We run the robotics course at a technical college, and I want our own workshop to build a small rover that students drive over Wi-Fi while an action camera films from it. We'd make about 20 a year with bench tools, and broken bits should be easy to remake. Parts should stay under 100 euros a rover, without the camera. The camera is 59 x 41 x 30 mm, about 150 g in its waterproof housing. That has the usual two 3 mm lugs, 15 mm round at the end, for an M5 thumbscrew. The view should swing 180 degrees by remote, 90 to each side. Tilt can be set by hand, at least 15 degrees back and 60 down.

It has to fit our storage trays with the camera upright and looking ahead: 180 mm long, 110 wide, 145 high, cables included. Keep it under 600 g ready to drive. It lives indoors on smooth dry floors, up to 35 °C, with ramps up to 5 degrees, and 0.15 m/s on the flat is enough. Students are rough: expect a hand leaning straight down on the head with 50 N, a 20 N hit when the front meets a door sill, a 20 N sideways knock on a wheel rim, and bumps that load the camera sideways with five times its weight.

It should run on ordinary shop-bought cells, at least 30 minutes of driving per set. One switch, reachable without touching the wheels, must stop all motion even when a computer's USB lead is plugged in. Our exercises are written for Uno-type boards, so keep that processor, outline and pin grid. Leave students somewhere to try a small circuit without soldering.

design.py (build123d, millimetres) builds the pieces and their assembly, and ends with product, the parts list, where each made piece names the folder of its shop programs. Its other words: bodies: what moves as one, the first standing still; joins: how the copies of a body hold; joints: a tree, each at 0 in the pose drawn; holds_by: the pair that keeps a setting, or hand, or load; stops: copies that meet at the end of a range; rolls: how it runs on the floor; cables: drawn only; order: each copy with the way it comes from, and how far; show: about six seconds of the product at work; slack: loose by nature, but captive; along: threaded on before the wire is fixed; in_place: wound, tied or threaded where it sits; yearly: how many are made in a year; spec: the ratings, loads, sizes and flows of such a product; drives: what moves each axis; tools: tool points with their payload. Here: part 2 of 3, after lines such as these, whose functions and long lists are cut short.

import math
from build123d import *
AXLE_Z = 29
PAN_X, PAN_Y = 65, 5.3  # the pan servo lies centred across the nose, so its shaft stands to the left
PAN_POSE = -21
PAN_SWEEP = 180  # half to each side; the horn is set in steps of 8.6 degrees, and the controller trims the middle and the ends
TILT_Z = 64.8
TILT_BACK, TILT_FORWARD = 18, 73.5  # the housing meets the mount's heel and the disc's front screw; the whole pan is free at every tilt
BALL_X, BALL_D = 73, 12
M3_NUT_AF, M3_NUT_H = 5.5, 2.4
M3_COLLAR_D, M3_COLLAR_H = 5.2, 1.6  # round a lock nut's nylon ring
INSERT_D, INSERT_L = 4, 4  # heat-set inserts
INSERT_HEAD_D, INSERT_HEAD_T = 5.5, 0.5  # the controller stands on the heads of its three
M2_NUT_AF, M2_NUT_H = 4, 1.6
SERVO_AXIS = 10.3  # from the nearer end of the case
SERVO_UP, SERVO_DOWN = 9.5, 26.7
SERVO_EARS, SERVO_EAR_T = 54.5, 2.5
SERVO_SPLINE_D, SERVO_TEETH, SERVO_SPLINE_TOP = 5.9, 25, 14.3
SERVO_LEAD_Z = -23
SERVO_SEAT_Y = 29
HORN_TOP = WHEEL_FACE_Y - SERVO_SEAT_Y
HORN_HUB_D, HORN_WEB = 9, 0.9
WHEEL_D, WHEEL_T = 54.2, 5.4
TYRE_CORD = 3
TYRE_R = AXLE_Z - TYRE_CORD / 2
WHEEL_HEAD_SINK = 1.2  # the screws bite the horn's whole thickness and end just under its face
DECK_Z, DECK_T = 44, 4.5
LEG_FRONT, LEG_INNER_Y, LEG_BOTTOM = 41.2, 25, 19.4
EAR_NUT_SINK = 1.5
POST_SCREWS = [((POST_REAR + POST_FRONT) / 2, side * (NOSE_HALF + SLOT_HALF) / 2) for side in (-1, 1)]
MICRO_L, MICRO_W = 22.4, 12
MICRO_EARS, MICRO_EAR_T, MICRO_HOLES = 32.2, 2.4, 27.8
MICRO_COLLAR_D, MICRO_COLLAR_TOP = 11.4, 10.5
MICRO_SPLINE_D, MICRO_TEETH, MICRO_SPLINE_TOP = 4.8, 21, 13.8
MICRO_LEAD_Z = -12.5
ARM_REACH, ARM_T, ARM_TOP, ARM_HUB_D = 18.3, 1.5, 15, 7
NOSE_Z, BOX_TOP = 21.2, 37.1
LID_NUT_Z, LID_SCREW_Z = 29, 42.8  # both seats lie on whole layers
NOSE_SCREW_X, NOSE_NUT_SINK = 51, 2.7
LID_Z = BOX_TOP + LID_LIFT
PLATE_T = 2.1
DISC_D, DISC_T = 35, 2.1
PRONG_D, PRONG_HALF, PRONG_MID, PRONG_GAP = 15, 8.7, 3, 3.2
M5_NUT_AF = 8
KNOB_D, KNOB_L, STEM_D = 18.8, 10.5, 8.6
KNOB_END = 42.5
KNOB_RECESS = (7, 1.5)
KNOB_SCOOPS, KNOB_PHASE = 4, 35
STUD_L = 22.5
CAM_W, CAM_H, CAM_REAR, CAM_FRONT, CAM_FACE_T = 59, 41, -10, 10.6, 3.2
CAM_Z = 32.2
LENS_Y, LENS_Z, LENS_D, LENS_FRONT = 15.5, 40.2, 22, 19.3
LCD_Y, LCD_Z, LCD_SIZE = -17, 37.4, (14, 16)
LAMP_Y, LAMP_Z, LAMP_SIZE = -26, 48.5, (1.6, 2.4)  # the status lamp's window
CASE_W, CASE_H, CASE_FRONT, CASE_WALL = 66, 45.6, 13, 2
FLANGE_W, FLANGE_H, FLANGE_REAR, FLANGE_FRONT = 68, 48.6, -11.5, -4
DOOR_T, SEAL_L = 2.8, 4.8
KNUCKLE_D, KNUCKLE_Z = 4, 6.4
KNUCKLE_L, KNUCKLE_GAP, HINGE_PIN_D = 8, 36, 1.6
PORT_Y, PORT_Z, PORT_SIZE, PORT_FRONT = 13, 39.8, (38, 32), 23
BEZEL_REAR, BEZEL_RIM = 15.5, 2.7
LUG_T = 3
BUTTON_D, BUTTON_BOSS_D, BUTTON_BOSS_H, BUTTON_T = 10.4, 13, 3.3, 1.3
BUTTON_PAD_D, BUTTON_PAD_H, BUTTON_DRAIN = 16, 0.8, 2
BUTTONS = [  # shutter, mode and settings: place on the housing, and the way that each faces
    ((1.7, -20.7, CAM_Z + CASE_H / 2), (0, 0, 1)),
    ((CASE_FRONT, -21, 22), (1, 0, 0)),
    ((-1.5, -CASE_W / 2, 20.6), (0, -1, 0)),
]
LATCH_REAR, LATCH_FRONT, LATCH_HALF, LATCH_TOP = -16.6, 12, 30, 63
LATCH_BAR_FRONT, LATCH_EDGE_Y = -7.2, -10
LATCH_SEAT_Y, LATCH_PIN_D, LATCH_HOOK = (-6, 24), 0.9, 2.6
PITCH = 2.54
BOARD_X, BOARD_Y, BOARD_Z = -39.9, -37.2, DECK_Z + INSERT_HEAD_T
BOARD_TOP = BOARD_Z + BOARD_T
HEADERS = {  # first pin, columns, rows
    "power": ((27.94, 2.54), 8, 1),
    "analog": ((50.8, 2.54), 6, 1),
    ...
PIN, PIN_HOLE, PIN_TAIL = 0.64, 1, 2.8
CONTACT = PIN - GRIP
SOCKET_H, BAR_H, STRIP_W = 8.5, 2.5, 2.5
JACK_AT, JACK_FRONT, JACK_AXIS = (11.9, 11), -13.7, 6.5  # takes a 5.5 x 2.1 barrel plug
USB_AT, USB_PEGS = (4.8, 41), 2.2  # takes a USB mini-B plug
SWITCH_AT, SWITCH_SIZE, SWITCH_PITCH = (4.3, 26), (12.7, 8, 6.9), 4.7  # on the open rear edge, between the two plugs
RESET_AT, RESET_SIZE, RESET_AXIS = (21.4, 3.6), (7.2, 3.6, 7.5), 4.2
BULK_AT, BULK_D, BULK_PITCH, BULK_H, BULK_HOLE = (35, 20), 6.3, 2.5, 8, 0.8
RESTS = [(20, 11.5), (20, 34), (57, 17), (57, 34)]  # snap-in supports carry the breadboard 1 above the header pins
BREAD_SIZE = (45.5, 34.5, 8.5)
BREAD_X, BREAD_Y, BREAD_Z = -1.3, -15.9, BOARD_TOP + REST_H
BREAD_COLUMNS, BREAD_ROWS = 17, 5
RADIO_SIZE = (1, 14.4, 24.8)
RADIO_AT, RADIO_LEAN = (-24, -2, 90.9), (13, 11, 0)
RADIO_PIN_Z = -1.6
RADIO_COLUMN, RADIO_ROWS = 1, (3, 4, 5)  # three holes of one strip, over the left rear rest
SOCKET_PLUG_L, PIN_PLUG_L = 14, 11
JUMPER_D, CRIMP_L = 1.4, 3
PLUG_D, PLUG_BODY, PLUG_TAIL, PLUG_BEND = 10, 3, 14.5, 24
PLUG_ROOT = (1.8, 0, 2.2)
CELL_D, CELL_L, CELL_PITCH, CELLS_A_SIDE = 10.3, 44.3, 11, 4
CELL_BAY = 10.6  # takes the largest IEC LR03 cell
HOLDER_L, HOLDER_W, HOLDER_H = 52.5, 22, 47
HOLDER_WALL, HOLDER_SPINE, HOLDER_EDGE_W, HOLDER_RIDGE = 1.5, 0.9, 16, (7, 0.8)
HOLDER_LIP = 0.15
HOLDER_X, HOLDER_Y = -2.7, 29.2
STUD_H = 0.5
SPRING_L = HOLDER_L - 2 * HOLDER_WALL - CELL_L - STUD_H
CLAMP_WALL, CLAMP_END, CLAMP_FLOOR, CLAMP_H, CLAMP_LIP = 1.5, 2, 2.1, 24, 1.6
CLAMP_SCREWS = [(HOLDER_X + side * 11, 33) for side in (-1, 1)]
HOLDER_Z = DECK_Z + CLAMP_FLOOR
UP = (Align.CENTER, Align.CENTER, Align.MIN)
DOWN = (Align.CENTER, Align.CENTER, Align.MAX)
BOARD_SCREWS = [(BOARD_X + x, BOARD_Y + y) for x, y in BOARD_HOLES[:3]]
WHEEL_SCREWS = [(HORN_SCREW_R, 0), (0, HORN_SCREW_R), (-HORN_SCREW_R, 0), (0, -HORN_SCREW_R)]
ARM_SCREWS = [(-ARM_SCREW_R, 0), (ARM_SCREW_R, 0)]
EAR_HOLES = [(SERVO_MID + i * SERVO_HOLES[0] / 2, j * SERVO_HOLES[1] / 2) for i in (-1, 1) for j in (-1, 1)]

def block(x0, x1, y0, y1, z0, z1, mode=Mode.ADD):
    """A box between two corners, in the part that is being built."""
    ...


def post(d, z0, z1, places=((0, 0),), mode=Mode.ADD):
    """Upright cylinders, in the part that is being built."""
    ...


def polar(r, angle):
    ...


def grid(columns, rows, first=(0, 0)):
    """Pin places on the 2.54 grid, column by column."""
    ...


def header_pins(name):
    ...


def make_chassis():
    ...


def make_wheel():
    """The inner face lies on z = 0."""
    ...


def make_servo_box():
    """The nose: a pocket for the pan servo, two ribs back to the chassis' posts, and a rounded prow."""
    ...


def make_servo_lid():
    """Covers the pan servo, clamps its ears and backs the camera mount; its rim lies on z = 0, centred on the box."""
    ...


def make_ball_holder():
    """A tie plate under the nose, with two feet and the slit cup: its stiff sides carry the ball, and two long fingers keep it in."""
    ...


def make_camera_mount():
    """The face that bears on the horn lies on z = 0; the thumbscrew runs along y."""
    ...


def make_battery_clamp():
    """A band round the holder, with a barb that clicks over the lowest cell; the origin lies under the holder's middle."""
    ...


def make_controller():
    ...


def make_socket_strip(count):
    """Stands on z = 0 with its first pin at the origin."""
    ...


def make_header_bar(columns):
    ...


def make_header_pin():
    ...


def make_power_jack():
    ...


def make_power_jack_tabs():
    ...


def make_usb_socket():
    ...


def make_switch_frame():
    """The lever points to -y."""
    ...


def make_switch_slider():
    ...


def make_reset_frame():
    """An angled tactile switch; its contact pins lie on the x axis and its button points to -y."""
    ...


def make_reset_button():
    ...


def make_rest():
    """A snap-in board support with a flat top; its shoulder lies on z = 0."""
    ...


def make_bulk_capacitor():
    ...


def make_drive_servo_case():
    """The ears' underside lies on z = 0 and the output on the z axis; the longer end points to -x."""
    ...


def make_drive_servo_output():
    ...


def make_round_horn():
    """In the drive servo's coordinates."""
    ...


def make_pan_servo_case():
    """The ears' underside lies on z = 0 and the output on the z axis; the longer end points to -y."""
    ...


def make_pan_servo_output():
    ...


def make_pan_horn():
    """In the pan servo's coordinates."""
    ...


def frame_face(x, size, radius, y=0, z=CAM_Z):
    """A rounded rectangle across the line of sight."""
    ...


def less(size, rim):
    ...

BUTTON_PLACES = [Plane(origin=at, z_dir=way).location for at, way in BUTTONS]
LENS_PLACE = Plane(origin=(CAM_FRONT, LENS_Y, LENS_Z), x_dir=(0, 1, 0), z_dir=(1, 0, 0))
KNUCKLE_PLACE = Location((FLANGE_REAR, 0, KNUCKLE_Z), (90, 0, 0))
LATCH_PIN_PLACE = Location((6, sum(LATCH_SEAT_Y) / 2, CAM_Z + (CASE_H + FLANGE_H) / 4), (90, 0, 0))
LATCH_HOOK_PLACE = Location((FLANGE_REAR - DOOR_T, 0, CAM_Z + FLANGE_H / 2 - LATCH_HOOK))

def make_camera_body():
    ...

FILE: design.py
def make_camera_face():
    with BuildPart() as face:
        extrude(frame_face(CAM_FRONT - CAM_FACE_T, (CAM_W, CAM_H), 3), amount=CAM_FACE_T)
        fillet(face.edges().group_by(Axis.X)[-1], 1)
        extrude(frame_face(CAM_FRONT, LCD_SIZE, 1.5, LCD_Y, LCD_Z), amount=-1, mode=Mode.SUBTRACT)
        extrude(frame_face(CAM_FRONT, LAMP_SIZE, 0.6, LAMP_Y, LAMP_Z), amount=-0.4, mode=Mode.SUBTRACT)
    return face.part


def make_camera_display():
    with BuildPart() as display:
        extrude(frame_face(CAM_FRONT - 1, LCD_SIZE, 1.5, LCD_Y, LCD_Z), amount=0.9)
        extrude(frame_face(CAM_FRONT, less(LCD_SIZE, 1.3), 0.6, LCD_Y, LCD_Z), amount=-0.3, mode=Mode.SUBTRACT)
    return display.part


def make_lens_barrel():
    """Along z from the camera's face."""
    r, h = LENS_D / 2, LENS_FRONT - CAM_FRONT
    with BuildPart() as barrel:
        with BuildSketch(Plane.XZ):
            Polygon((0, 0), (r, 0), (r, h - 1.5), (r - 1.2, h), (r - 2.4, h), (r - 2.8, h - 0.7), (r - 3.6, h - 0.7), (r - 4, h - 0.2), (5.5, h - 0.6), (5.5, h - 2), (0, h - 2), align=None)
        revolve(axis=Axis.Z)
    return barrel.part


def make_lens():
    h = LENS_FRONT - CAM_FRONT
    with BuildPart() as lens:
        with BuildSketch(Plane.XZ):
            with BuildLine():
                Polyline((0, h + 1.2), (0, h - 2), (5.5, h - 2), (5.5, h - 0.6))
                TangentArc((0, h + 1.2), (5.5, h - 0.6), tangent=(1, 0))
            make_face()
        revolve(axis=Axis.Z)
    return lens.part


def make_housing():
    room = (CAM_W + 0.6, CAM_H + 0.6)
    with BuildPart() as housing:
        extrude(frame_face(FLANGE_FRONT, (CASE_W, CASE_H), 5.5), amount=CASE_FRONT - FLANGE_FRONT)
        fillet(housing.edges().group_by(Axis.X)[-1], 2)
        extrude(frame_face(FLANGE_REAR, (FLANGE_W, FLANGE_H), 7), amount=FLANGE_FRONT - FLANGE_REAR)
        extrude(frame_face(CASE_FRONT - CASE_WALL, PORT_SIZE, 4, PORT_Y, PORT_Z), amount=BEZEL_REAR - CASE_FRONT + CASE_WALL)
        with Locations(*BUTTON_PLACES):
            Cylinder(BUTTON_BOSS_D / 2, 2 * BUTTON_BOSS_H)
        with Locations(*BUTTON_PLACES[:2]):  # the shutter's and the mode button's guards rise from round pads
            Cone(BUTTON_PAD_D / 2, BUTTON_BOSS_D / 2 + 0.3, BUTTON_PAD_H, align=UP)
        with Locations(Vector(BUTTONS[2][0]) + (0, -BUTTON_BOSS_H, 0)):  # drain slots in the side button's guard
            Box(BUTTON_DRAIN, BUTTON_BOSS_H, BUTTON_BOSS_D + 1, mode=Mode.SUBTRACT)
        for side in (-1, 1):  # lugs
            with BuildSketch(Plane.XZ.offset(side * (PRONG_MID + PRONG_GAP) / 2)):
                Circle(PRONG_D / 2)
                Polygon((-PRONG_D / 2, 0), (PRONG_D / 2, 0), (PRONG_D / 2 + 3, CAM_Z - CASE_H / 2 + 1), (-PRONG_D / 2, CAM_Z - CASE_H / 2 + 1), align=None)
                Circle(5.2 / 2, mode=Mode.SUBTRACT)
            extrude(amount=LUG_T / 2, both=True)
        with Locations(KNUCKLE_PLACE):  # the door's hinge
            Cylinder(KNUCKLE_D / 2, KNUCKLE_GAP + 2 * KNUCKLE_L)
            Cylinder(KNUCKLE_D / 2 + 0.1, KNUCKLE_GAP, mode=Mode.SUBTRACT)
            Cylinder(HINGE_PIN_D / 2, FLANGE_W, mode=Mode.SUBTRACT)
        block(2, 10, *LATCH_SEAT_Y, CAM_Z, CAM_Z + FLANGE_H / 2)  # the latch's seat
        with Locations(LATCH_PIN_PLACE):
            Cylinder(LATCH_PIN_D / 2, CASE_W, mode=Mode.SUBTRACT)
        extrude(frame_face(FLANGE_REAR, room, 3.3), amount=CASE_FRONT - CASE_WALL - FLANGE_REAR, mode=Mode.SUBTRACT)
        extrude(frame_face(FLANGE_REAR, less((FLANGE_W, FLANGE_H), 1.2), 5.8), amount=SEAL_L, mode=Mode.SUBTRACT)
        with Locations(LENS_PLACE):
            Cylinder(LENS_D / 2 + 1, BEZEL_REAR, align=UP, mode=Mode.SUBTRACT)
        with Locations(*BUTTON_PLACES):
            Cylinder(1.3, 2 * BUTTON_BOSS_H + 1, mode=Mode.SUBTRACT)
            Cylinder(BUTTON_D / 2 + 0.2, BUTTON_BOSS_H, align=UP, mode=Mode.SUBTRACT)
            with Locations((0, 0, -CASE_WALL / 2)):
                Cylinder(2.2, BUTTON_BOSS_H, align=DOWN, mode=Mode.SUBTRACT)
    return housing.part


def make_housing_door():
    with BuildPart() as door:
        extrude(frame_face(FLANGE_REAR - DOOR_T, (FLANGE_W, FLANGE_H), 7), amount=DOOR_T)
        fillet(door.edges().group_by(Axis.X)[0], 1.5)
        with Locations(KNUCKLE_PLACE):
            Cylinder(KNUCKLE_D / 2 + 0.1, FLANGE_W, mode=Mode.SUBTRACT)
            Cylinder(KNUCKLE_D / 2, KNUCKLE_GAP - 0.4)
            Cylinder(HINGE_PIN_D / 2, KNUCKLE_GAP + 2 * KNUCKLE_L)
        block(FLANGE_REAR - 1.5, FLANGE_REAR, 0.2 - KNUCKLE_GAP / 2, KNUCKLE_GAP / 2 - 0.2, KNUCKLE_Z, CAM_Z)
        with Locations(LATCH_HOOK_PLACE):  # the latch hooks in here
            Box(1.4, LATCH_HALF, 0.8, mode=Mode.SUBTRACT)
        with Locations(Location((FLANGE_REAR, 0, CAM_Z), (0, 90, 0))):  # pads behind the camera
            with GridLocations(CAM_H - 6, CAM_W - 8, 2, 2):
                Cylinder(1.5, CAM_REAR - FLANGE_REAR, align=UP)
    return door.part


def make_door_seal():
    size = less((FLANGE_W, FLANGE_H), 1.2)
    with BuildPart() as seal:
        extrude(frame_face(FLANGE_REAR, size, 5.8), amount=SEAL_L)
        extrude(frame_face(FLANGE_REAR, less(size, 2), 3.8), amount=SEAL_L, mode=Mode.SUBTRACT)
    return seal.part


def make_latch():
    seat, back = CAM_Z + FLANGE_H / 2, FLANGE_REAR - DOOR_T
    with BuildPart() as latch:
        with BuildSketch(Plane.XZ):
            with BuildLine():
                Polyline((LATCH_FRONT, LATCH_TOP - 3.4), (LATCH_FRONT - 0.6, seat), (back, seat), (back, seat - 1.6), (LATCH_REAR + 0.8, seat - 1.6), (LATCH_REAR, LATCH_TOP - 3.4))
                RadiusArc((LATCH_REAR, LATCH_TOP - 3.4), (LATCH_REAR + 2.2, LATCH_TOP - 1.2), 2.4)
                ThreePointArc((LATCH_REAR + 2.2, LATCH_TOP - 1.2), (-4, LATCH_TOP), (LATCH_FRONT, LATCH_TOP - 3.4))
            make_face()
        extrude(amount=LATCH_HALF, both=True)
        with BuildSketch(Plane.XY.offset(seat)):  # cut back round the shutter button
            with Locations((LATCH_BAR_FRONT, LATCH_EDGE_Y)):
                RectangleRounded(2 * LATCH_HALF, 2 * LATCH_HALF, 8, align=(Align.MIN, Align.MAX))
        extrude(amount=LATCH_TOP - seat + 1, mode=Mode.SUBTRACT)
        crown = latch.faces().filter_by(GeomType.CYLINDER).sort_by(SortBy.AREA)[-1]
        fillet(crown.edges().filter_by(lambda edge: edge.center().X > LATCH_BAR_FRONT - 1 and edge.center().Y < LATCH_HALF - 1), 1.4)
        for y, way in zip(LATCH_SEAT_Y, (-1, 1)):  # ears and pivot
            block(4, 8, y, y + 2 * way, CAM_Z + CASE_H / 2 + 0.1, seat)
        with Locations(LATCH_PIN_PLACE):
            Cylinder(LATCH_PIN_D / 2, LATCH_SEAT_Y[1] - LATCH_SEAT_Y[0])
        block(back - 1.4, back, -LATCH_HALF / 2, LATCH_HALF / 2, seat - LATCH_HOOK - 0.4, seat)  # hook
        with Locations(LATCH_HOOK_PLACE):
            Box(1.4, LATCH_HALF, 0.8)
    return latch.part


def make_lens_bezel():
    with BuildPart() as bezel:
        extrude(frame_face(BEZEL_REAR, PORT_SIZE, 4, PORT_Y, PORT_Z), amount=PORT_FRONT - BEZEL_REAR)
        fillet(bezel.edges().group_by(Axis.X)[-1], 0.8)
        extrude(frame_face(BEZEL_REAR + 1, less(PORT_SIZE, BEZEL_RIM), 1.5, PORT_Y, PORT_Z), amount=PORT_FRONT, mode=Mode.SUBTRACT)
        with Locations(LENS_PLACE):
            Cylinder(LENS_D / 2 + 0.5, BEZEL_REAR, align=UP, mode=Mode.SUBTRACT)
    return bezel.part


def make_lens_window():
    with BuildPart() as window:
        extrude(frame_face(PORT_FRONT - 1.8, less(PORT_SIZE, BEZEL_RIM), 1.5, PORT_Y, PORT_Z), amount=1.2)
    return window.part


def make_button():
    """Along z from the housing's outer face."""
    with BuildPart() as button:
        post(BUTTON_D, 1.5, BUTTON_BOSS_H + BUTTON_T)
        fillet(button.edges().group_by(Axis.Z)[-1], 0.6)
        post(6, 0, 1.5)  # its spring
        post(2.6, -CASE_WALL, 0)
        post(4, -CASE_WALL + 0.2, -CASE_WALL / 2)  # its retaining clip
    return button.part


def make_thumbscrew():
    """The shoulder lies on z = 0 and the M5 stud points to -z."""
    end, r = KNOB_END - PRONG_HALF, KNOB_D / 2
    with BuildPart() as screw:
        with BuildSketch(Plane.XZ):
            with BuildLine():
                Line((r, end - KNOB_L / 2), (r, end - 1.1))
                TangentArc((0, end), (r, end - 1.1), tangent=(1, 0))
                Polyline((0, end), (0, -STUD_L), (2.5, -STUD_L), (2.5, 0), (STEM_D / 2 + 0.5, 0), (STEM_D / 2, 4), (STEM_D / 2, end - KNOB_L - 6))
                flare = TangentArc((STEM_D / 2, end - KNOB_L - 6), (STEM_D / 2 + 1.6, end - KNOB_L), tangent=(0, 1))
                RadiusArc(flare @ 1, (r, end - KNOB_L / 2), -7)
            make_face()
        revolve(axis=Axis.Z)
        with Locations((0, 0, end + 1)):  # scoops for the fingers
            with PolarLocations(r + 8.2, KNOB_SCOOPS, KNOB_PHASE):
                Sphere(11.5, mode=Mode.SUBTRACT)
        post(KNOB_RECESS[0], end - KNOB_RECESS[1], end, mode=Mode.SUBTRACT)
        with Locations(*[Location((0, 0, end - KNOB_RECESS[1]), turn) for turn in (0, 90)]):  # a cross recess in the stud's head
            Box(4.5, 1, 2, align=DOWN, mode=Mode.SUBTRACT)
    return screw.part


# ======================================================================== breadboard, radio, plugs, battery
def bread_hole(column, row):
    """Rows count outward from the middle channel, negative to the right."""
    return (column - (BREAD_COLUMNS - 1) / 2) * PITCH, math.copysign((abs(row) + 0.5) * PITCH, row)


def make_breadboard():
    long, wide, high = BREAD_SIZE
    holes = [bread_hole(c, side * r) for c in range(BREAD_COLUMNS) for r in range(1, BREAD_ROWS + 1) for side in (-1, 1)]
    with BuildPart() as board:
        with BuildSketch():
            RectangleRounded(long, wide, 0.6)
        extrude(amount=high)
        with BuildSketch(Plane.XY.offset(high)):
            SlotOverall(long - 2, 2.6)
        extrude(amount=-2, mode=Mode.SUBTRACT)
        with Locations(*[(x, y, high) for x, y in holes]):
            Box(1.3, 1.3, 1.5, align=DOWN, mode=Mode.SUBTRACT)
        with BuildSketch(Plane.XY.offset(high)):
            with Locations(*[bread_hole(RADIO_COLUMN, row) for row in RADIO_ROWS]):
                Rectangle(CONTACT, CONTACT)
        extrude(amount=-6.5, mode=Mode.SUBTRACT)
        for x, y, along in ((0, -wide / 2, (4, 2.4)), (-long / 2, 0, (2.4, 4))):  # slots and tabs that link such boards
            with Locations((x, y, 0)):
                Box(*along, 5.5, align=UP, mode=Mode.SUBTRACT)
            with Locations((-x, -y, 0)):
                Box(along[0] - 0.4, along[1] - 0.4, 5.3, align=UP)
        for x0, x1 in ((-1.7, -0.9), (0, 1.7)):  # two contact strips show through the side slot
            block(x0, x1, -wide / 2, 2.4 - wide / 2, 1.2, 2.8, Mode.SUBTRACT)
    return board.part


def radio_pin(column, row):
    return 0, (column - 1.5) * PITCH, RADIO_PIN_Z - row * PITCH


def make_radio():
    """The origin lies on the middle of the board's top edge; the pins point to +x."""
    thick, wide, high = RADIO_SIZE
    with BuildPart() as radio:
        Box(thick, wide, high, align=DOWN)
        block(0, thick / 2 + BAR_H, -2 * PITCH, 2 * PITCH, RADIO_PIN_Z + PITCH / 2, RADIO_PIN_Z - 1.5 * PITCH)
        with Locations(*[Vector(radio_pin(c, r)) + (3.3, 0, 0) for c in range(4) for r in range(2)]):
            Box(11.4, PIN, PIN)
        block(-1.4, 0, -5.8, -0.8, -15, -10)  # Wi-Fi chip
        block(-2.2, 0, 1, 6, -15, -9.7)  # flash memory
    return radio.part


def make_socket_plug(ways):
    """A crimped socket housing for 2.54 headers; its mouth lies on z = 0, its first way on the z axis."""
    with BuildPart() as plug:
        block(-STRIP_W / 2, STRIP_W / 2, -STRIP_W / 2, (ways - 1) * PITCH + STRIP_W / 2, 0, SOCKET_PLUG_L)
        with Locations(*grid(1, ways)):
            Box(CONTACT, CONTACT, 6.5, align=UP, mode=Mode.SUBTRACT)
        with Locations(*[(x + STRIP_W / 2, y, 5) for x, y in grid(1, ways)]):  # windows for the contacts' barbs
            Box(0.8, 1.4, 2.5, mode=Mode.SUBTRACT)
        post(JUMPER_D, SOCKET_PLUG_L - CRIMP_L, SOCKET_PLUG_L, grid(1, ways), Mode.SUBTRACT)
    return plug.part


def make_pin_plug():
    with BuildPart() as plug:
        Box(STRIP_W, STRIP_W, PIN_PLUG_L, align=UP)
        Box(PIN, PIN, 6, align=DOWN)
        post(JUMPER_D, PIN_PLUG_L - CRIMP_L, PIN_PLUG_L, mode=Mode.SUBTRACT)
    return plug.part


def make_power_plug():
    """The shoulder lies on z = 0 and the barrel points to -z; the ribbed tail bends toward +x."""
    with BuildPart() as plug:
        post(5.5, -9, 0)
        post(2.1, -9, 0, mode=Mode.SUBTRACT)
        post(PLUG_D, 0, PLUG_BODY)
        with Locations(Location(PLUG_ROOT, (0, PLUG_BEND, 0))):
            Cone(PLUG_D / 2 - 0.6, 2, PLUG_TAIL, align=UP)
            for k in range(4):
                with Locations((0, 0, 6.5 + 2 * k)):
                    Cylinder(PLUG_D / 2 - 1.3 - 0.33 * k, 1, align=UP)
    return plug.part


CELL_PLACES = [  # across, up, and the way that the plus pole points
    (side * (CELL_BAY + HOLDER_SPINE) / 2, HOLDER_H / 2 + (k - (CELLS_A_SIDE - 1) / 2) * CELL_PITCH, side * (-1) ** (k + 1))
    for side in (-1, 1) for k in range(CELLS_A_SIDE)
]


def make_battery_holder():
    """Stands on its long edge on z = 0, with four cells along x on each face."""
    inner = HOLDER_L - 2 * HOLDER_WALL
    with BuildPart() as holder:
        with BuildSketch(Plane.YZ):
            with Locations((0, HOLDER_H / 2)):
                RectangleRounded(HOLDER_W, HOLDER_H - 2 * HOLDER_RIDGE[1], 5.5)
                Rectangle(HOLDER_RIDGE[0], HOLDER_H)
        extrude(amount=HOLDER_L / 2, both=True)
        with BuildSketch(Plane.YZ):
            with Locations(*[(y, z) for y, z, _ in CELL_PLACES]):
                Circle(CELL_BAY / 2)
            with Locations(*[(y + math.copysign(CELL_D / 2, y), z) for y, z, _ in CELL_PLACES]):
                Rectangle(CELL_D, CELL_D - 2 * HOLDER_LIP)  # each cell snaps in past two lips
            with GridLocations(HOLDER_EDGE_W + HOLDER_W / 2, 0, 2, 1):
                Rectangle(HOLDER_W / 2, HOLDER_H, align=(Align.CENTER, Align.MIN))
        extrude(amount=inner / 2, both=True, mode=Mode.SUBTRACT)
    return holder.part


def make_battery_contacts():
    wall = HOLDER_L / 2 - HOLDER_WALL
    with BuildPart() as contacts:
        for y, z, way in CELL_PLACES:
            with Locations(Location((way * wall, y, z), (0, -90 * way, 0))):
                Cylinder(2.5, STUD_H, align=UP)
            with Locations(Location((-way * wall, y, z), (0, 90 * way, 0))):
                Cylinder(2, SPRING_L, align=UP)
                for k in range(4):
                    with Locations((0, 0, k * (SPRING_L - 0.6) / 3)):
                        Cylinder(4.2 - 0.4 * k, 0.6, align=UP)
    return contacts.part


# ======================================================================== standard parts
def make_cap_screw(length):
    """ISO 4762 M3."""
    with BuildPart() as screw:
        post(5.5, 0, 3)
        chamfer(screw.edges().group_by(Axis.Z)[-1], 0.3)
        post(3, -length, 0)
        with BuildSketch(Plane.XY.offset(3)):
            RegularPolygon(2.5 / 2, 6, major_radius=False)
        extrude(amount=-1.7, mode=Mode.SUBTRACT)
    return screw.part


def make_sunk_screw(length):
    """ISO 10642 M3."""
    with BuildPart() as screw:
        Cone(1.5, 6.72 / 2, 1.86, align=DOWN)
        post(3, -length, 0)
        with BuildSketch():
            RegularPolygon(1, 6, major_radius=False)
        extrude(amount=-1.2, mode=Mode.SUBTRACT)
    return screw.part


def make_pan_screw(d, length, head_d, head_h, point=0):
    """A pan head with a cross recess: ISO 7045, or a screw that forms its own thread."""
    with BuildPart() as screw:
        post(head_d, 0, head_h)
        fillet(screw.edges().group_by(Axis.Z)[-1], 0.45 * head_h)
        post(d, point - length, 0)
        if point:
            with Locations((0, 0, -length)):
                Cone(0.1 * d, d / 2, point, align=UP)
        with Locations(Location((0, 0, head_h)), Location((0, 0, head_h), 90)):
            Box(0.55 * head_d, 0.14 * head_d, 0.55 * head_h, align=DOWN, mode=Mode.SUBTRACT)
    return screw.part


def make_nut(d, flats, height, collar=0):
    """ISO 4032, or with a collar the nylon-insert nut ISO 10511."""
    with BuildPart() as nut:
        with BuildSketch():
            RegularPolygon(flats / 2, 6, major_radius=False)
        extrude(amount=height)
        if collar:
            post(M3_COLLAR_D, height, height + collar)
            fillet(nut.edges().group_by(Axis.Z)[-1], 0.5)
        post(d, 0, height + collar, mode=Mode.SUBTRACT)
    return nut.part


def make_cap_nut():
    """DIN 1587 M5."""
    with BuildPart() as nut:
        with BuildSketch():
            RegularPolygon(M5_NUT_AF / 2, 6, major_radius=False)
        extrude(amount=4)
        post(7.6, 4, 6.2)
        with Locations((0, 0, 6.2)):
            Sphere(3.8, arc_size1=0, align=UP)
        post(5, 0, 7, mode=Mode.SUBTRACT)
    return nut.part


def make_insert(head=0):
    """A brass heat-set insert M3, below z = 0; a head stands above it."""
    with BuildPart() as insert:
        post(INSERT_D, -INSERT_L, 0)
        if head:
            post(INSERT_HEAD_D, 0, head)
        post(3, -INSERT_L, head, mode=Mode.SUBTRACT)
    return insert.part


def make_tyre():
    """An O-ring 50 x 3, as it sits stretched in the groove."""
    with BuildPart() as tyre:
        Torus(TYRE_R, TYRE_CORD / 2)
    return tyre.part


def make_ball():
    with BuildPart() as ball:
        Sphere(BALL_D / 2)
    return ball.part


def make_cell():
    """IEC LR03 (AAA)."""
    with BuildPart() as cell:
        post(CELL_D, 0, CELL_L - 1.2)
        chamfer(cell.edges().filter_by(GeomType.CIRCLE), 0.4)
        post(3.7, CELL_L - 1.2, CELL_L)
    return cell.part


# ======================================================================== places
SERVOS = [Plane(origin=(0, side * SERVO_SEAT_Y, AXLE_Z), x_dir=(-1, 0, 0), z_dir=(0, side, 0)).location for side in (-1, 1)]
WHEELS = [servo * Location((0, 0, HORN_TOP - WHEEL_T), 180) for servo in SERVOS]
PAN_SERVO = Location((PAN_X, PAN_Y, BOX_TOP))
PAN = Location((PAN_X, PAN_Y, BOX_TOP), PAN_POSE)
HEAD = Location((PAN_X, PAN_Y, TILT_Z), PAN_POSE)
RADIO = Location(RADIO_AT, RADIO_LEAN)
HOLDER = Location((HOLDER_X, HOLDER_Y, HOLDER_Z))
FLIP = Rot(180, 0, 0)


def on_board(place, z=0):
    return Location((BOARD_X + place[0], BOARD_Y + place[1], BOARD_TOP + z))


def header(name):
    return on_board(HEADERS[name][0])


SWITCH = on_board(SWITCH_AT) * Rot(0, 0, -90)
MALE_HEADERS = {"servo low": "Header 3x8-1", "servo high": "Header 3x6-1", "sensor": "Header 3x6-2", "program": "Header 3x2-1"}
MALE_PINS = [place for name in MALE_HEADERS for place in header_pins(name)]
# Right wheel on pin 12, left wheel on pin 11, pan on pin 7
SERVO_PINS = [header_pins(name)[3 * column:3 * column + 3] for name, column in (("servo high", 1), ("servo high", 2), ("servo low", 0))]
SERVO_PLUGS = [on_board(pins[0], BAR_H) for pins in SERVO_PINS]
# The ESP-01's TX, 3.3 V, enable, RX and ground pins
RADIO_PLUGS = [RADIO * Location(Vector(radio_pin(c, r)) + (RADIO_SIZE[0] / 2 + BAR_H, 0, 0), (0, 90, 0)) for c, r in ((0, 0), (3, 0), (1, 0), (3, 1), (0, 1))]
# Pin 2, pin 3 and ground on the controller
SERIAL_PINS = [header_pins("servo low")[3 * column + row] for column, row in ((5, 2), (4, 2), (4, 0))]
HEADER_PLUGS = [on_board(place, BAR_H) for place in SERIAL_PINS]
# 3.3 V on the controller, then one strip of the breadboard
PIN_PLUGS = [on_board(header_pins("power")[3], SOCKET_H),
             *[Location((BREAD_X + x, BREAD_Y + y, BREAD_Z + BREAD_SIZE[2])) for x, y in (bread_hole(RADIO_COLUMN, row) for row in RADIO_ROWS)]]
POWER_PLUG = on_board(JACK_AT, JACK_AXIS) * Plane(origin=(JACK_FRONT, 0, 0), x_dir=(0, 0, 1), z_dir=(-1, 0, 0)).location


def end(place, length=0, offset=(0, 0)):
    """Where a wire leaves a plug, and the way that it points."""
    point = (place * Pos(*offset, length)).position
    return point, (place * Pos(*offset, length + 1)).position - point


RADIO_ENDS = [end(place, SOCKET_PLUG_L) for place in RADIO_PLUGS]
HEADER_ENDS = [end(place, SOCKET_PLUG_L) for place in HEADER_PLUGS]
PIN_ENDS = [end(place, PIN_PLUG_L) for place in PIN_PLUGS]
GREY_JUMPER = [(3, 1.5, 88), (11, 0.5, 88), (14, -4.5, 88), (10.5, -10.5, 88.5), (1, -10.5, 86), (-11, -9.5, 84.5), (-17.5, -5.5, 82)]
WHITE_JUMPER = [(3.5, -1.5, 82), (11, -2.5, 81.5), (14, -8.5, 82), (8.5, -14.5, 83.5), (-6, -14, 83), (-16, -9.5, 82.5)]


def make_stiff_jumper(start, points, finish):
    """A solid-core wire, bent by hand between two plugs; two of them hold the radio up."""
    (a, out), (b, back) = start, finish
    with BuildPart() as jumper:
        with BuildLine() as path:
            Line(a - out * CRIMP_L, a + out)
            Spline(a + out, *points, b + back, tangents=(out, -back))
            Line(b + back, b - back * CRIMP_L)
        with BuildSketch(Plane(origin=a - out * CRIMP_L, z_dir=out)):
            Circle(JUMPER_D / 2)
        sweep(path=path.line)
    return jumper.part


if __name__ == "__main__":
    wheel, tyre, rest, cell, button = make_wheel(), make_tyre(), make_rest(), make_cell(), make_button()
    lock_nut, insert, headed_insert = make_nut(3, M3_NUT_AF, M3_NUT_H, M3_COLLAR_H), make_insert(), make_insert(INSERT_HEAD_T)
    servo_case, servo_output, round_horn = make_drive_servo_case(), make_drive_servo_output(), make_round_horn()
    screw_6, screw_10, screw_30, sunk_screw = make_cap_screw(6), make_cap_screw(10), make_cap_screw(30), make_sunk_screw(6)
    horn_screw, wheel_screw, disc_screw = make_pan_screw(3, 6, 5.6, 2.4), make_pan_screw(2, 4, 3.6, 1.5), make_pan_screw(1.6, 4, 3.2, 1.3)
    socket_8, bar_6, header_pin = make_socket_strip(8), make_header_bar(6), make_header_pin()
    servo_plug, jumper_socket, jumper_pin = make_socket_plug(3), make_socket_plug(1), make_pin_plug()
    ears = [servo * Pos(-x, y) for servo in SERVOS for x, y in EAR_HOLES]
    assembly = Compound(children=[
        Location((0, 0, 0)) * make_chassis(),  # Chassis-1
        Location((0, 0, 0)) * make_servo_box(),  # Servo box-1
        Location((0, 0, 0)) * make_ball_holder(),  # Ball holder-1
        Location((PAN_X, 0, LID_Z)) * make_servo_lid(),  # Servo lid-1
        Location((HOLDER_X, HOLDER_Y, DECK_Z)) * make_battery_clamp(),  # Battery clamp-1
        Location((BALL_X, 0, BALL_D / 2)) * make_ball(),  # Caster ball-1
        *[servo * servo_case for servo in SERVOS],  # Drive servo
        *[servo * servo_output for servo in SERVOS],  # Drive servo output
        *[servo * round_horn for servo in SERVOS],  # Round horn
        *[servo * Pos(0, 0, SERVO_SPLINE_TOP + HORN_WEB) * horn_screw for servo in SERVOS],  # Horn screw
        *[place * wheel for place in WHEELS],  # Wheel
        *[place * Pos(0, 0, WHEEL_T / 2) * tyre for place in WHEELS],  # Tyre
        *[place * Pos(x, y, WHEEL_HEAD_SINK) * FLIP * wheel_screw for place in WHEELS for x, y in WHEEL_SCREWS],  # Wheel screw
        *[ear * Pos(0, 0, SERVO_EAR_T) * screw_10 for ear in ears],  # Screw M3x10
        *[Location((x, y, DECK_Z)) * screw_30 for x, y in POST_SCREWS],  # Screw M3x30
        *[Location((x, y, BOARD_TOP)) * screw_6 for x, y in BOARD_SCREWS],  # Screw M3x6
        Location((NOSE_SCREW_X, 0, NOSE_Z - PLATE_T)) * FLIP * screw_6,  # Screw M3x6-4
        *[Location((x, y, HOLDER_Z)) * sunk_screw for x, y in CLAMP_SCREWS],  # Clamp screw
        *[ear * Location((0, 0, LEG_INNER_Y + EAR_NUT_SINK - SERVO_SEAT_Y), 30) * FLIP * lock_nut for ear in ears],  # Lock nut
        *[Location((x, y, NOSE_Z + NOSE_NUT_SINK)) * FLIP * lock_nut for x, y in POST_SCREWS],  # Lock nut
        *[Location((x, y, DECK_Z)) * insert for x, y in CLAMP_SCREWS],  # Insert
        Location((NOSE_SCREW_X, 0, NOSE_Z)) * FLIP * insert,  # Insert-3
        *[Location((x, y, DECK_Z)) * headed_insert for x, y in BOARD_SCREWS],  # Headed insert
        PAN_SERVO * make_pan_servo_case(),  # Pan servo-1
        PAN * make_pan_servo_output(),  # Pan servo output-1
        Location((PAN_X, -MICRO_HOLES / 2, LID_SCREW_Z)) * make_pan_screw(2, 16, 3.8, 1.66, 1.6),  # Ear screw-1
        Location((PAN_X, MICRO_HOLES / 2, LID_SCREW_Z)) * make_pan_screw(2, 16, 4, 1.6),  # Lid screw-1
        Location((PAN_X, MICRO_HOLES / 2, LID_NUT_Z), 30) * FLIP * make_nut(2, M2_NUT_AF, M2_NUT_H),  # Lid nut-1
        PAN * make_pan_horn(),  # Pan horn-1
        PAN * Pos(0, 0, ARM_TOP + DISC_T) * make_pan_screw(2, 8, 4, 1.6),  # Pan horn screw-1
        PAN * Pos(0, 0, ARM_TOP) * make_camera_mount(),  # Camera mount-1
        *[PAN * Pos(x, y, ARM_TOP + DISC_T) * disc_screw for x, y in ARM_SCREWS],  # Disc screw
        HEAD * Location((0, -PRONG_HALF, 0), (90, 0, 0)) * make_thumbscrew(),  # Thumbscrew-1
        HEAD * Location((0, PRONG_HALF, 0), (-90, 0, 30)) * make_cap_nut(),  # Cap nut-1
        HEAD * make_housing(),  # Camera housing-1
        HEAD * make_housing_door(),  # Housing door-1
        HEAD * make_door_seal(),  # Door seal-1
        HEAD * make_latch(),  # Housing latch-1
        HEAD * make_lens_bezel(),  # Lens bezel-1
        HEAD * make_lens_window(),  # Lens window-1
        *[HEAD * place * button for place in BUTTON_PLACES],  # Housing button
        HEAD * make_camera_body(),  # Camera body-1
        HEAD * make_camera_face(),  # Camera face-1
        HEAD * make_camera_display(),  # Camera display-1
        HEAD * LENS_PLACE.location * make_lens_barrel(),  # Lens barrel-1
        HEAD * LENS_PLACE.location * make_lens(),  # Lens-1
        Location((BOARD_X, BOARD_Y, BOARD_Z)) * make_controller(),  # Controller-1
        *[header(name) * socket_8 for name in ("power", "digital low")],  # Socket strip 8

        header("analog") * make_socket_strip(6),  # Socket strip 6-1
        header("digital high") * make_socket_strip(10),  # Socket strip 10-1
        header("servo low") * make_header_bar(8),  # Header 3x8-1
        *[header(name) * bar_6 for name in ("servo high", "sensor")],  # Header 3x6
        header("program") * make_header_bar(2),  # Header 3x2-1
        *[on_board(place) * header_pin for place in MALE_PINS],  # Header pin
        on_board(JACK_AT) * make_power_jack(),  # Power jack-1
        on_board(JACK_AT) * make_power_jack_tabs(),  # Power jack tabs-1
        on_board(USB_AT) * make_usb_socket(),  # USB socket-1
        SWITCH * make_switch_frame(),  # Power switch-1
        SWITCH * make_switch_slider(),  # Power switch slider-1
        on_board(RESET_AT) * make_reset_frame(),  # Reset switch-1
        on_board(RESET_AT) * make_reset_button(),  # Reset button-1
        *[on_board(place) * rest for place in RESTS],  # Breadboard rest
        on_board(BULK_AT) * make_bulk_capacitor(),  # Bulk capacitor-1
        Location((BREAD_X, BREAD_Y, BREAD_Z)) * make_breadboard(),  # Breadboard-1
        RADIO * make_radio(),  # Radio-1
        *[place * servo_plug for place in SERVO_PLUGS],  # Servo plug
        *[place * jumper_socket for place in RADIO_PLUGS + HEADER_PLUGS],  # Jumper socket
        *[place * jumper_pin for place in PIN_PLUGS],  # Jumper pin
        Location((0, 0, 0)) * make_stiff_jumper(RADIO_ENDS[1], GREY_JUMPER, PIN_ENDS[2]),  # Grey jumper-1
        Location((0, 0, 0)) * make_stiff_jumper(RADIO_ENDS[2], WHITE_JUMPER, PIN_ENDS[1]),  # White jumper-1
        POWER_PLUG * make_power_plug(),  # Power plug-1
        HOLDER * make_battery_holder(),  # Battery holder-1
        HOLDER * make_battery_contacts(),  # Battery contacts-1
        *[HOLDER * Location((way * (SPRING_L + HOLDER_WALL - HOLDER_L / 2), y, z), (0, 90 * way, 0)) * cell for y, z, way in CELL_PLACES],  # Cell
    ])


# ======================================================================== wiring
def wire(d, colour, start, points, finish):
    """One wire on the frame from one end to the other; each end is a point and the way out of it."""
    path = [Vector(start[0]), *map(Vector, points), Vector(finish[0])]
    ways = [Vector(start[1]), *[(b - a).normalized() + (c - b).normalized() for a, b, c in zip(path, path[1:], path[2:])], -Vector(finish[1])]
    return {"d": d, "finish": f"{colour} plastic", "through": [["frame", [round(v, 2) for v in p], [round(v, 3) for v in w.normalized()]] for p, w in zip(path, ways)]}


def servo_lead(d, colours, start, points, plug):
    """Ground, supply and signal side by side; each point comes with the way across the lead."""
    return [wire(d, colour, (Vector(start[0]) + Vector(start[2]) * (k - 1) * d, start[1]),
                 [Vector(p) + Vector(across).normalized() * (k - 1) * d for p, across in points],
                 end(plug, SOCKET_PLUG_L, (0, k * PITCH))) for k, colour in enumerate(colours)]


def drive_lead_start(side):
    return (-SERVO_AXIS - 2, side * (SERVO_SEAT_Y + SERVO_LEAD_Z), AXLE_Z), (-1, 0, 0), (0, 0, -1)


ALONG, ACROSS, HIGH = Vector(1, 0, 0), Vector(0, 1, 0), Vector(0, 0, 1)
RIGHT_LEAD = [((-28, -6, 30), -HIGH), ((-43, -3, 37), -HIGH), ((-56, -1, 43), -HIGH - ALONG), ((-66, -1, 53), -ALONG), ((-68, -2, 65), -ALONG), ((-59, -3, 72), HIGH - ALONG),
              ((-44, -3, 73), HIGH), ((-33, -9, 73), HIGH), ((-27, -17, 74), HIGH), ((-30, -25, 73), HIGH), ((-41, -29, 71), HIGH), ((-53, -28, 69), HIGH), ((-61, -22, 66), HIGH),
              ((-60, -11, 63), HIGH), ((-51, 1, 61), HIGH), ((-38, 11, 61), HIGH + ACROSS), ((-24, 11, 65), ACROSS), ((-13, 8, 68), ACROSS)]
LEFT_LEAD = [((-28, 6, 30), -HIGH), ((-48, 6, 34), -HIGH), ((-60, 5, 41), -HIGH - ALONG), ((-69, 3, 52), -ALONG), ((-70, 2, 63), -ALONG), ((-61, 3, 70), HIGH - ALONG),
             ((-47, 2, 70), HIGH), ((-35, -5, 68), HIGH), ((-26, -15, 69), HIGH), ((-28, -25, 69), HIGH), ((-38, -32, 67), HIGH), ((-50, -33, 65), HIGH), ((-58, -27, 63.5), HIGH),
             ((-60, -16, 59), HIGH), ((-53, -4, 58), HIGH), ((-38, 5, 57), HIGH + ACROSS), ((-27, 7, 61), ACROSS), ((-19, 6, 68), ACROSS), ((-11, 7, 70), ACROSS)]
PAN_LEAD_START = (PAN_X, MICRO_L / 2, BOX_TOP + MICRO_LEAD_Z), (0, 1, 0), -ALONG
PAN_LEAD = [((PAN_X, 17, 24.8), -ALONG), ((64, 23, 28), -ALONG), ((59, 25, 32), HIGH - ALONG - ACROSS), ((52, 22, 35), HIGH - ACROSS), ((45, 18, 41), HIGH + ALONG - ACROSS),
            ((35, 16, 48.5), HIGH + ALONG), ((26, 15.7, 53), 2 * HIGH + ALONG), ((19, 15.4, 59), HIGH + ALONG), ((11, 14.5, 66.5), HIGH + ALONG), ((1, 13.5, 71.5), HIGH), ((-10, 13, 73), HIGH), ((-23, 14, 71), HIGH),
            ((-35, 16, 71), HIGH), ((-45, 15, 66), HIGH - ALONG), ((-49, 13, 58), -ALONG), ((-45, 11, 52), -HIGH - ALONG), ((-37, 10, 52), -HIGH), ((-28, 12, 56), ACROSS - HIGH),
            ((-19, 13, 62), ACROSS), ((-9, 13, 68), ACROSS), ((1, 9, 69), ACROSS)]
SUPPLY_JUMPER = [(-7, -33, 75), (-15, -29, 83), (-26, -22, 92), (-34, -14, 100), (-37, -7, 105), (-35, -1, 106), (-30, 4, 103), (-25, 8, 96), (-21, 8, 87), (-19.5, 2.5, 82)]
# The jumpers and the pan lead are dressed clear of the camera's and the knob's sweep
TX_JUMPER = [(2, -3, 85), (11, 1, 84.5), (17.5, 2, 84), (21, 0.5, 80), (20, -4.5, 75.5), (14, -8, 71.5), (2, -9, 69), (-7, -7.5, 68.5), (-12, -3.5, 71), (-10, 1.5, 73.5), (-3, 3.5, 74.5), (7, 6, 73.5), (15.5, 9, 71)]
RX_JUMPER = [(2, 6, 82), (11, 11.5, 77.5), (17.5, 12, 74), (20.5, 6.5, 70), (20.5, 0, 67.5), (17.5, -4.5, 66.5), (12.5, -3, 67), (11.5, 2.5, 69), (14, 7.5, 68.5)]
GROUND_JUMPER = [(0, -5, 81), (8, -2.5, 78), (14, 2, 73.5)]
BATTERY_LEAD = [(-39.5, 26, 76.5), (-48, 26.5, 70), (-48, 21.5, 62.5), (-44.5, 11.5, 61.5), (-45.5, 4, 71.5), (-50, -2, 77), (-54.5, -8.5, 74), (-62.5, -10.5, 65), (-65.5, -17, 61), (-62.5, -24.5, 61)]
BATTERY_END = Vector(HOLDER_X - HOLDER_L / 2, HOLDER_Y, DECK_Z + CLAMP_H + 6)
PLUG_TIP = POWER_PLUG * Location(PLUG_ROOT, (0, PLUG_BEND, 0))


def copies(name, first, last=None):
    return [f"{name}-{k}" for k in range(first, (last or first) + 1)]


def put(names, way, travel=40):
    return {"put": [names] if isinstance(names, str) else names, "from": list(way), "travel": travel}


def pins_at(places):
    return [f"Header pin-{MALE_PINS.index(place) + 1}" for place in places]


ABOVE, BELOW = (0, 0, 1), (0, 0, -1)
CAMERA_LEFT = (*polar(1, PAN_POSE + 90), 0)
CAMERA_RIGHT = (*polar(1, PAN_POSE - 90), 0)
RADIO_FRONT = tuple(RADIO_ENDS[0][1])
CAMERA = ["Camera housing-1", "Housing door-1", "Door seal-1", "Housing latch-1", "Lens bezel-1", "Lens window-1", *copies("Housing button", 1, 3),
          "Camera body-1", "Camera face-1", "Camera display-1", "Lens barrel-1", "Lens-1"]
BOARD_PARTS = [["Socket strip 8-1"], ["Socket strip 8-2"], ["Socket strip 6-1"], ["Socket strip 10-1"], ["Power jack tabs-1", "Power jack-1"], ["USB socket-1"],
               ["Power switch-1", "Power switch slider-1"], ["Reset switch-1", "Reset button-1"], ["Bulk capacitor-1"], *[[*pins_at(header_pins(name)), bar] for name, bar in MALE_HEADERS.items()]]


def wheel_copies(n):
    return [f"Wheel-{n}", f"Tyre-{n}", f"Round horn-{n}", f"Horn screw-{n}", f"Drive servo output-{n}", *copies("Wheel screw", 4 * n - 3, 4 * n)]


def servo_steps(n, side):
    return [put([f"Drive servo-{n}", f"Drive servo output-{n}"], BELOW, 30), put(copies("Screw M3x10", 4 * n - 3, 4 * n), (0, side, 0), 20),
            put(copies("Lock nut", 4 * n - 3, 4 * n), (0, -side, 0), 8)]


def wheel_steps(n, side):
    return [{"group": f"wheel {n}", "steps": [{"put": [f"Wheel-{n}"]}, put(f"Round horn-{n}", (0, side, 0), 15),
                                             put(copies("Wheel screw", 4 * n - 3, 4 * n), (0, -side, 0), 15), put(f"Tyre-{n}", (0, side, 0), 15)]},
            put(f"@wheel {n}", (0, side, 0), 25), put(f"Horn screw-{n}", (0, side, 0), 15)]


def printed(folder, colour):
    return {"folder": folder, "material": "PLA", "finish": colour}


def bought(name, material, finish, grams, **more):
    return {"bought": name, "material": material, "finish": finish, "grams": grams, **more}


def tapped(d, pitch, top, depth):
    return [{"male": False, "d": d, "pitch": pitch, "from": [0, 0, top], "to": [0, 0, top - depth]}]


YELLOW, BLUE, BLACK = "#f2c356 plastic", "#6fa8d2 plastic", "black plastic"
DRIVE_SERVO = "hobby servo standard 44 g, turns on and on, two ball bearings, 0.47 N m at 6 V (SM-S4303R)"
PAN_SERVO_NAME = "hobby servo micro 9 g, plastic gears, 180 deg, 0.18 N m at 4.8 V (SG90)"
ACTION_CAMERA = "Wi-Fi action camera 59 x 41 x 30 with its own battery, in its waterproof housing (HERO4)"
HOLDER_NAME = "battery holder 8 x AAA, back to back, 52.5 x 47 x 22, leads, 12 V"
HEADER_NAME = "pin header, three rows, 2.54 mm pitch, straight, 3 A"
JACK_NAME = "power jack DC-005, 5.5 x 2.1, 30 V 2.5 A"
SWITCH_NAME = "slide switch SPDT, 12.7 x 6.9, 4 mm travel, angled, for boards, 30 V 3 A"
RESET_NAME = "tactile switch 6 x 6, angled, through-hole, 1.6 N"

product = {
    "name": "Printed camera rover",
    "yearly": 20,
    "pieces": {
        "Chassis": printed("chassis", YELLOW),
        "Servo box": printed("servo_box", YELLOW),
        "Servo lid": printed("servo_lid", YELLOW),
        "Ball holder": printed("ball_holder", BLUE),
        "Battery clamp": printed("battery_clamp", BLUE),
        "Camera mount": printed("camera_mount", BLUE),
        "Wheel": printed("wheel", BLUE),
        "Controller": {"folder": "controller", "material": "FR4", "finish": "white plastic"},  # the white is solder mask
        "Tyre": bought("O-ring 50 x 3, stretched on", "rubber NBR", "black rubber", 1.4),
        "Caster ball": {"bought": "BALL 12"},
        "Drive servo": bought(DRIVE_SERVO, "pa6, glass-filled", BLACK, 41.5),
        "Drive servo output": bought(DRIVE_SERVO, "pom", "white plastic", 1.2, threads=tapped(3, 0.5, SERVO_SPLINE_TOP, 6.5)),
        "Round horn": bought("round servo horn 20 mm, 25 teeth", "pa6", BLACK, 1),
        "Pan servo": bought(PAN_SERVO_NAME, "pc", "#2b2a8f plastic", 8.4),
        "Pan servo output": bought(PAN_SERVO_NAME, "pom", "white plastic", 0.3, threads=tapped(2, 0.4, MICRO_SPLINE_TOP, 5.5)),
        "Pan horn": bought("cross servo horn 36 x 17 mm, 21 teeth", "pa6", "white plastic", 0.5),
        "Horn screw": {"bought": "ISO7045 M3x6", "finish": "blackened steel"},
        "Wheel screw": bought("thread-forming screw for plastics 2 x 4, pan head, blunt tip", "steel", "blackened steel", 0.2,
                              threads=[{"male": True, "d": 2, "pitch": -0.9, "from": [0, 0, 0], "to": [0, 0, -4]}]),
        "Pan horn screw": {"bought": "ISO7045 M2x8"},
        "Disc screw": bought("thread-forming screw for plastics 1.6 x 4, pan head, blunt tip", "steel", "zinc steel", 0.1,
                             threads=[{"male": True, "d": 1.6, "pitch": -0.67, "from": [0, 0, 0], "to": [0, 0, -4]}]),
        "Lid screw": {"bought": "ISO7045 M2x16"},
        "Lid nut": {"bought": "ISO4032 M2"},
        "Ear screw": {"bought": "TAPPING 2x16", "finish": "blackened steel"},
        "Screw M3x6": {"bought": "ISO4762 M3x6", "finish": "zinc steel"},
        "Screw M3x10": {"bought": "ISO4762 M3x10", "finish": "zinc steel"},
        "Screw M3x30": {"bought": "ISO4762 M3x30", "finish": "zinc steel"},
        "Clamp screw": {"bought": "ISO10642 M3x6", "finish": "zinc steel"},
        "Lock nut": {"bought": "ISO10511 M3"},
        "Insert": {"bought": "INSERT M3x4"},
        "Headed insert": bought("heat-set insert M3 x 4, knurl 4.5 for a 4.0 hole, with a head 5.5 x 0.5", "brass", "brass", 0.26, threads=tapped(3, 0.5, INSERT_HEAD_T, INSERT_L + INSERT_HEAD_T)),
        "Cap nut": {"bought": "DIN1587 M5"},
        # The knob is black plastic and only the stud is steel
        "Thumbscrew": bought("action camera thumbscrew M5, long, moulded knob on a steel stud", "steel", BLACK, 9,
                             threads=[{"male": True, "d": 5, "pitch": 0.8, "from": [0, 0, -STUD_L], "to": [0, 0, 8 - STUD_L]}]),
        "Camera housing": bought(ACTION_CAMERA, "pc", "clear", 31),
        "Housing door": bought(ACTION_CAMERA, "pc", "clear", 11),
        "Door seal": bought(ACTION_CAMERA, "silicone", "#cfc6c0 plastic", 2),
        "Housing latch": bought(ACTION_CAMERA, "pa6", "#2a292e plastic", 7),
        "Lens bezel": bought(ACTION_CAMERA, "pc", "#232228 plastic", 3.5),
        "Lens window": bought(ACTION_CAMERA, "glass", "clear", 2.5),
        "Housing button": bought(ACTION_CAMERA, "stainless steel 304", "stainless steel", 1.5),
        "Camera body": bought(ACTION_CAMERA, "pc", "#3b3b3f plastic", 66),
        "Camera face": bought(ACTION_CAMERA, "pc", "#c9c9cc paint", 8),
        "Camera display": bought(ACTION_CAMERA, "glass", "#5d6b69 plastic", 0.5),
        "Lens barrel": bought(ACTION_CAMERA, "pc", "#1d1c22 plastic", 7),
        "Lens": bought(ACTION_CAMERA, "glass", "#3a1830 plastic", 0.7),
        **{f"Socket strip {n}": bought(f"shield socket strip, {n} ways, 2.54 mm pitch, 3 A", "pbt", BLACK, 0.05 * n) for n in (6, 8, 10)},
        **{f"Header 3x{n}": bought(HEADER_NAME, "pbt", BLACK, 0.06 * n) for n in (2, 6, 8)},
        "Header pin": bought(HEADER_NAME, "brass, gold flash", "gold", 0.04),
        "Power jack": bought(JACK_NAME, "pbt", BLACK, 1.1),
        "Power jack tabs": bought(JACK_NAME, "brass, tinned", "nickel", 0.22),
        "USB socket": bought("USB mini-B socket, for boards", "brass, nickel plated", "nickel", 0.7),
        "Power switch": bought(SWITCH_NAME, "steel, nickel plated", "nickel", 1.6),
        "Power switch slider": bought(SWITCH_NAME, "pa6", BLACK, 0.2),
        "Reset switch": bought(RESET_NAME, "steel, tinned", "nickel", 0.45),
        "Reset button": bought(RESET_NAME, "pa6", BLACK, 0.04),
        "Breadboard rest": bought("snap-in board support, flat top 8, 9.5 high, for a 3.2 hole", "pa6", BLACK, 0.23),
        "Bulk capacitor": bought("polymer capacitor 470 uF 10 V, 6.3 x 8", "aluminium", "aluminium", 0.5),
        "Breadboard": bought("mini breadboard, 170 points, adhesive back", "abs", "#f1e9e2 plastic", 13),
        "Radio": bought("Wi-Fi serial module ESP-01, 3.3 V 0.3 A", "FR4", "#22263a plastic", 1.6),
        "Servo plug": bought("servo lead plug, 3 ways, 2.54 mm pitch, 3 A", "pbt", BLACK, 0.5),
        "Jumper socket": bought("jumper wire plug, socket end, 2.54 mm", "pbt", BLACK, 0.15),
        "Jumper pin": bought("jumper wire plug, pin end, 2.54 mm", "pbt", BLACK, 0.15),
        "Grey jumper": bought("solid-core jumper wire 100 mm, grey", "copper wire in pvc", "#77767a plastic", 0.35, flexible=True),
        "White jumper": bought("solid-core jumper wire 100 mm, white", "copper wire in pvc", "#e4dcd8 plastic", 0.35, flexible=True),
        "Power plug": bought("DC barrel plug 5.5 x 2.1, moulded on its lead, 2 A", "pvc on brass", BLACK, 4),
        "Battery holder": bought(HOLDER_NAME, "pp", BLACK, 14),
        "Battery contacts": bought(HOLDER_NAME, "spring steel, nickel plated", "nickel", 3, flexible=True),
        "Cell": {"bought": "CELL AAA", "material": "alkaline cell", "finish": "#26252a paint", "grams": 11.5},
    },
    "bodies": {
        "frame": ["Chassis-1"],
        "right wheel": wheel_copies(1),
        "left wheel": wheel_copies(2),
        "turntable": ["Camera mount-1", "Pan servo output-1", "Pan horn-1", "Pan horn screw-1", *copies("Disc screw", 1, 2), "Thumbscrew-1", "Cap nut-1"],
        "camera": CAMERA,
        "ball": ["Caster ball-1"],
    },
    "joins": [
        # Each horn is a push fit on a spline, which carries the torque, and its centre screw holds it on
        *[[f"Round horn-{n}", f"Drive servo output-{n}", "press"] for n in (1, 2)],
        ["Pan horn-1", "Pan servo output-1", "press"],
        ["Cell-1", "Battery clamp-1", "snap"],
        ["Cap nut-1", "Camera mount-1", "press"],
        # The inserts are pressed in hot, and their knurls melt into the plastic
        *[[insert, "Chassis-1", "press"] for insert in copies("Insert", 1, 2) + copies("Headed insert", 1, 3)],
        ["Insert-3", "Servo box-1", "press"],
        *[[part, "Controller-1", "solder"] for parts in BOARD_PARTS for part in parts[:-1] or parts],
        *[[rest, "Controller-1", "snap"] for rest in copies("Breadboard rest", 1, 4)],
        *[["Breadboard-1", rest, "glue"] for rest in copies("Breadboard rest", 1, 4)],  # by its adhesive foam back
        # All plugs are held by their spring contacts, and pull off by hand
        ["Power plug-1", "Power jack-1", "press"],
        *[[plug, pin, "press"] for plug, pins in zip(copies("Servo plug", 1, 3), SERVO_PINS) for pin in pins_at(pins)],
        *[[plug, "Radio-1", "press"] for plug in copies("Jumper socket", 1, 5)],
        *[[plug, pin, "press"] for plug, pin in zip(copies("Jumper socket", 6, 8), pins_at(SERIAL_PINS))],
        ["Jumper pin-1", "Socket strip 8-1", "press"],
        *[[plug, "Breadboard-1", "press"] for plug in copies("Jumper pin", 2, 4)],
        *[["Grey jumper-1", plug, "crimp"] for plug in ("Jumper socket-2", "Jumper pin-3")],
        *[["White jumper-1", plug, "crimp"] for plug in ("Jumper socket-3", "Jumper pin-2")],
        ["Caster ball-1", "Ball holder-1", "snap"],  # the fingers only keep the ball captive: it turns freely in them
        *[[cell, "Battery holder-1", "snap"] for cell in copies("Cell", 1, 8)],
        ["Lens window-1", "Lens bezel-1", "glue"], ["Lens bezel-1", "Camera housing-1", "glue"],  # the window is bonded
    ],
    "joints": [
        {"name": "right wheel", "type": "hinge", "on": "frame", "moves": "right wheel", "at": [0, -SERVO_SEAT_Y - SERVO_UP, AXLE_Z], "axis": [0, 1, 0]},
        {"name": "left wheel", "type": "hinge", "on": "frame", "moves": "left wheel", "at": [0, SERVO_SEAT_Y + SERVO_UP, AXLE_Z], "axis": [0, 1, 0]},
        {"name": "pan", "type": "hinge", "on": "frame", "moves": "turntable", "at": [PAN_X, PAN_Y, BOX_TOP + MICRO_COLLAR_TOP], "axis": [0, 0, 1],
         "range": [-PAN_SWEEP / 2 - PAN_POSE, PAN_SWEEP / 2 - PAN_POSE]},
        {"name": "tilt", "type": "hinge", "on": "turntable", "moves": "camera", "at": [PAN_X, PAN_Y, TILT_Z], "axis": list(CAMERA_LEFT),
         "range": [-TILT_BACK, TILT_FORWARD], "holds_by": ["Camera mount-1", "Camera housing-1"]},
        {"name": "caster", "type": "ball", "on": "frame", "moves": "ball", "at": [BALL_X, 0, BALL_D / 2], "axis": [0, 1, 0], "slack": True},
    ],
    "stops": [{"joint": "tilt", "at": -TILT_BACK, "between": ["Housing door-1", "Camera mount-1"]},
              {"joint": "tilt", "at": TILT_FORWARD, "between": ["Camera housing-1", "Disc screw-2"]}],
    "drives": [  # on the 5 V rail; a servo is rated for a third of its stall torque
        *[{"joint": joint, "by": [f"Drive servo-{n}", f"Drive servo output-{n}"], "rated": 0.11, "peak": 0.34, "speed": 370, "brake": False} for n, joint in ((1, "right wheel"), (2, "left wheel"))],
        {"joint": "pan", "by": ["Pan servo-1", "Pan servo output-1"], "rated": 0.06, "peak": 0.18, "speed": 500, "brake": False},
    ],
    "tools": [{"on": "Camera mount-1", "at": [PAN_X, PAN_Y, TILT_Z], "payload_kg": 0.15}],
    "rolls": {"along": [1, 0, 0], "wheels": [["right wheel", "Tyre-1"], ["left wheel", "Tyre-2"]]},
    # Battery rail: 8 AAA cells, 12 V behind about 1.8 ohm, 0.5 A on the move and 1.8 A with all servos stalled, through the barrel plug, a resettable 2 A fuse and the slide switch; a diode trips the fuse if the plug is reversed.
    # Servo rail: a step-down converter of its own, 5 V, 3 A, fed by the battery only. Right servo (1 A stalled): pin 12. Left servo (1 A): pin 11. Pan servo (0.7 A): pin 7.
    # Logic rail: a second step-down converter, 5 V, 0.5 A, or USB through a resettable 0.5 A fuse, each behind a diode. USB reaches no servo, and a TVS array at its socket clamps both data lines and its supply.
    # On half-used cells a stall makes the servo rail sag; its converter lets go at 5 V in, where the logic's still gives 4.5 V, so processor and radio run on.
    # Radio rail: a linear regulator on the logic rail, 3.3 V, 0.3 A, by the long white jumper to the breadboard, and from there to its supply (grey) and enable (white).
    # The radio sends to pin 2 (yellow), listens to pin 3 (blue) through the controller's divider, and has its ground (brown) on the same header. The camera runs on its own battery.
    # The servos carry their drivers and feedback inside. There is no brake or stop button: the switch or the plug cuts all drives.
    "cables": [
        *servo_lead(1.3, ("black", "#b8323a", "white"), drive_lead_start(-1), RIGHT_LEAD, SERVO_PLUGS[0]),
        *servo_lead(1.3, ("black", "#b8323a", "white"), drive_lead_start(1), LEFT_LEAD, SERVO_PLUGS[1]),
        *servo_lead(1.1, ("#5a2f22", "#c8321e", "#f07a28"), PAN_LEAD_START, PAN_LEAD, SERVO_PLUGS[2]),
        *[wire(1.3, colour, (BATTERY_END + ACROSS * 2 * side, -ALONG), [Vector(p) + HIGH * 0.7 * side for p in BATTERY_LEAD], end(PLUG_TIP, PLUG_TAIL, (0.7 * side, 0)))
          for side, colour in ((1, "black"), (-1, "#8e2026"))],
        wire(1.2, "white", PIN_ENDS[0], SUPPLY_JUMPER, PIN_ENDS[3]),
        wire(JUMPER_D, "#e8c22e", RADIO_ENDS[0], TX_JUMPER, HEADER_ENDS[0]),
        wire(JUMPER_D, "#25356e", RADIO_ENDS[3], RX_JUMPER, HEADER_ENDS[1]),
        wire(JUMPER_D, "#4a3630", RADIO_ENDS[4], GROUND_JUMPER, HEADER_ENDS[2]),
    ],
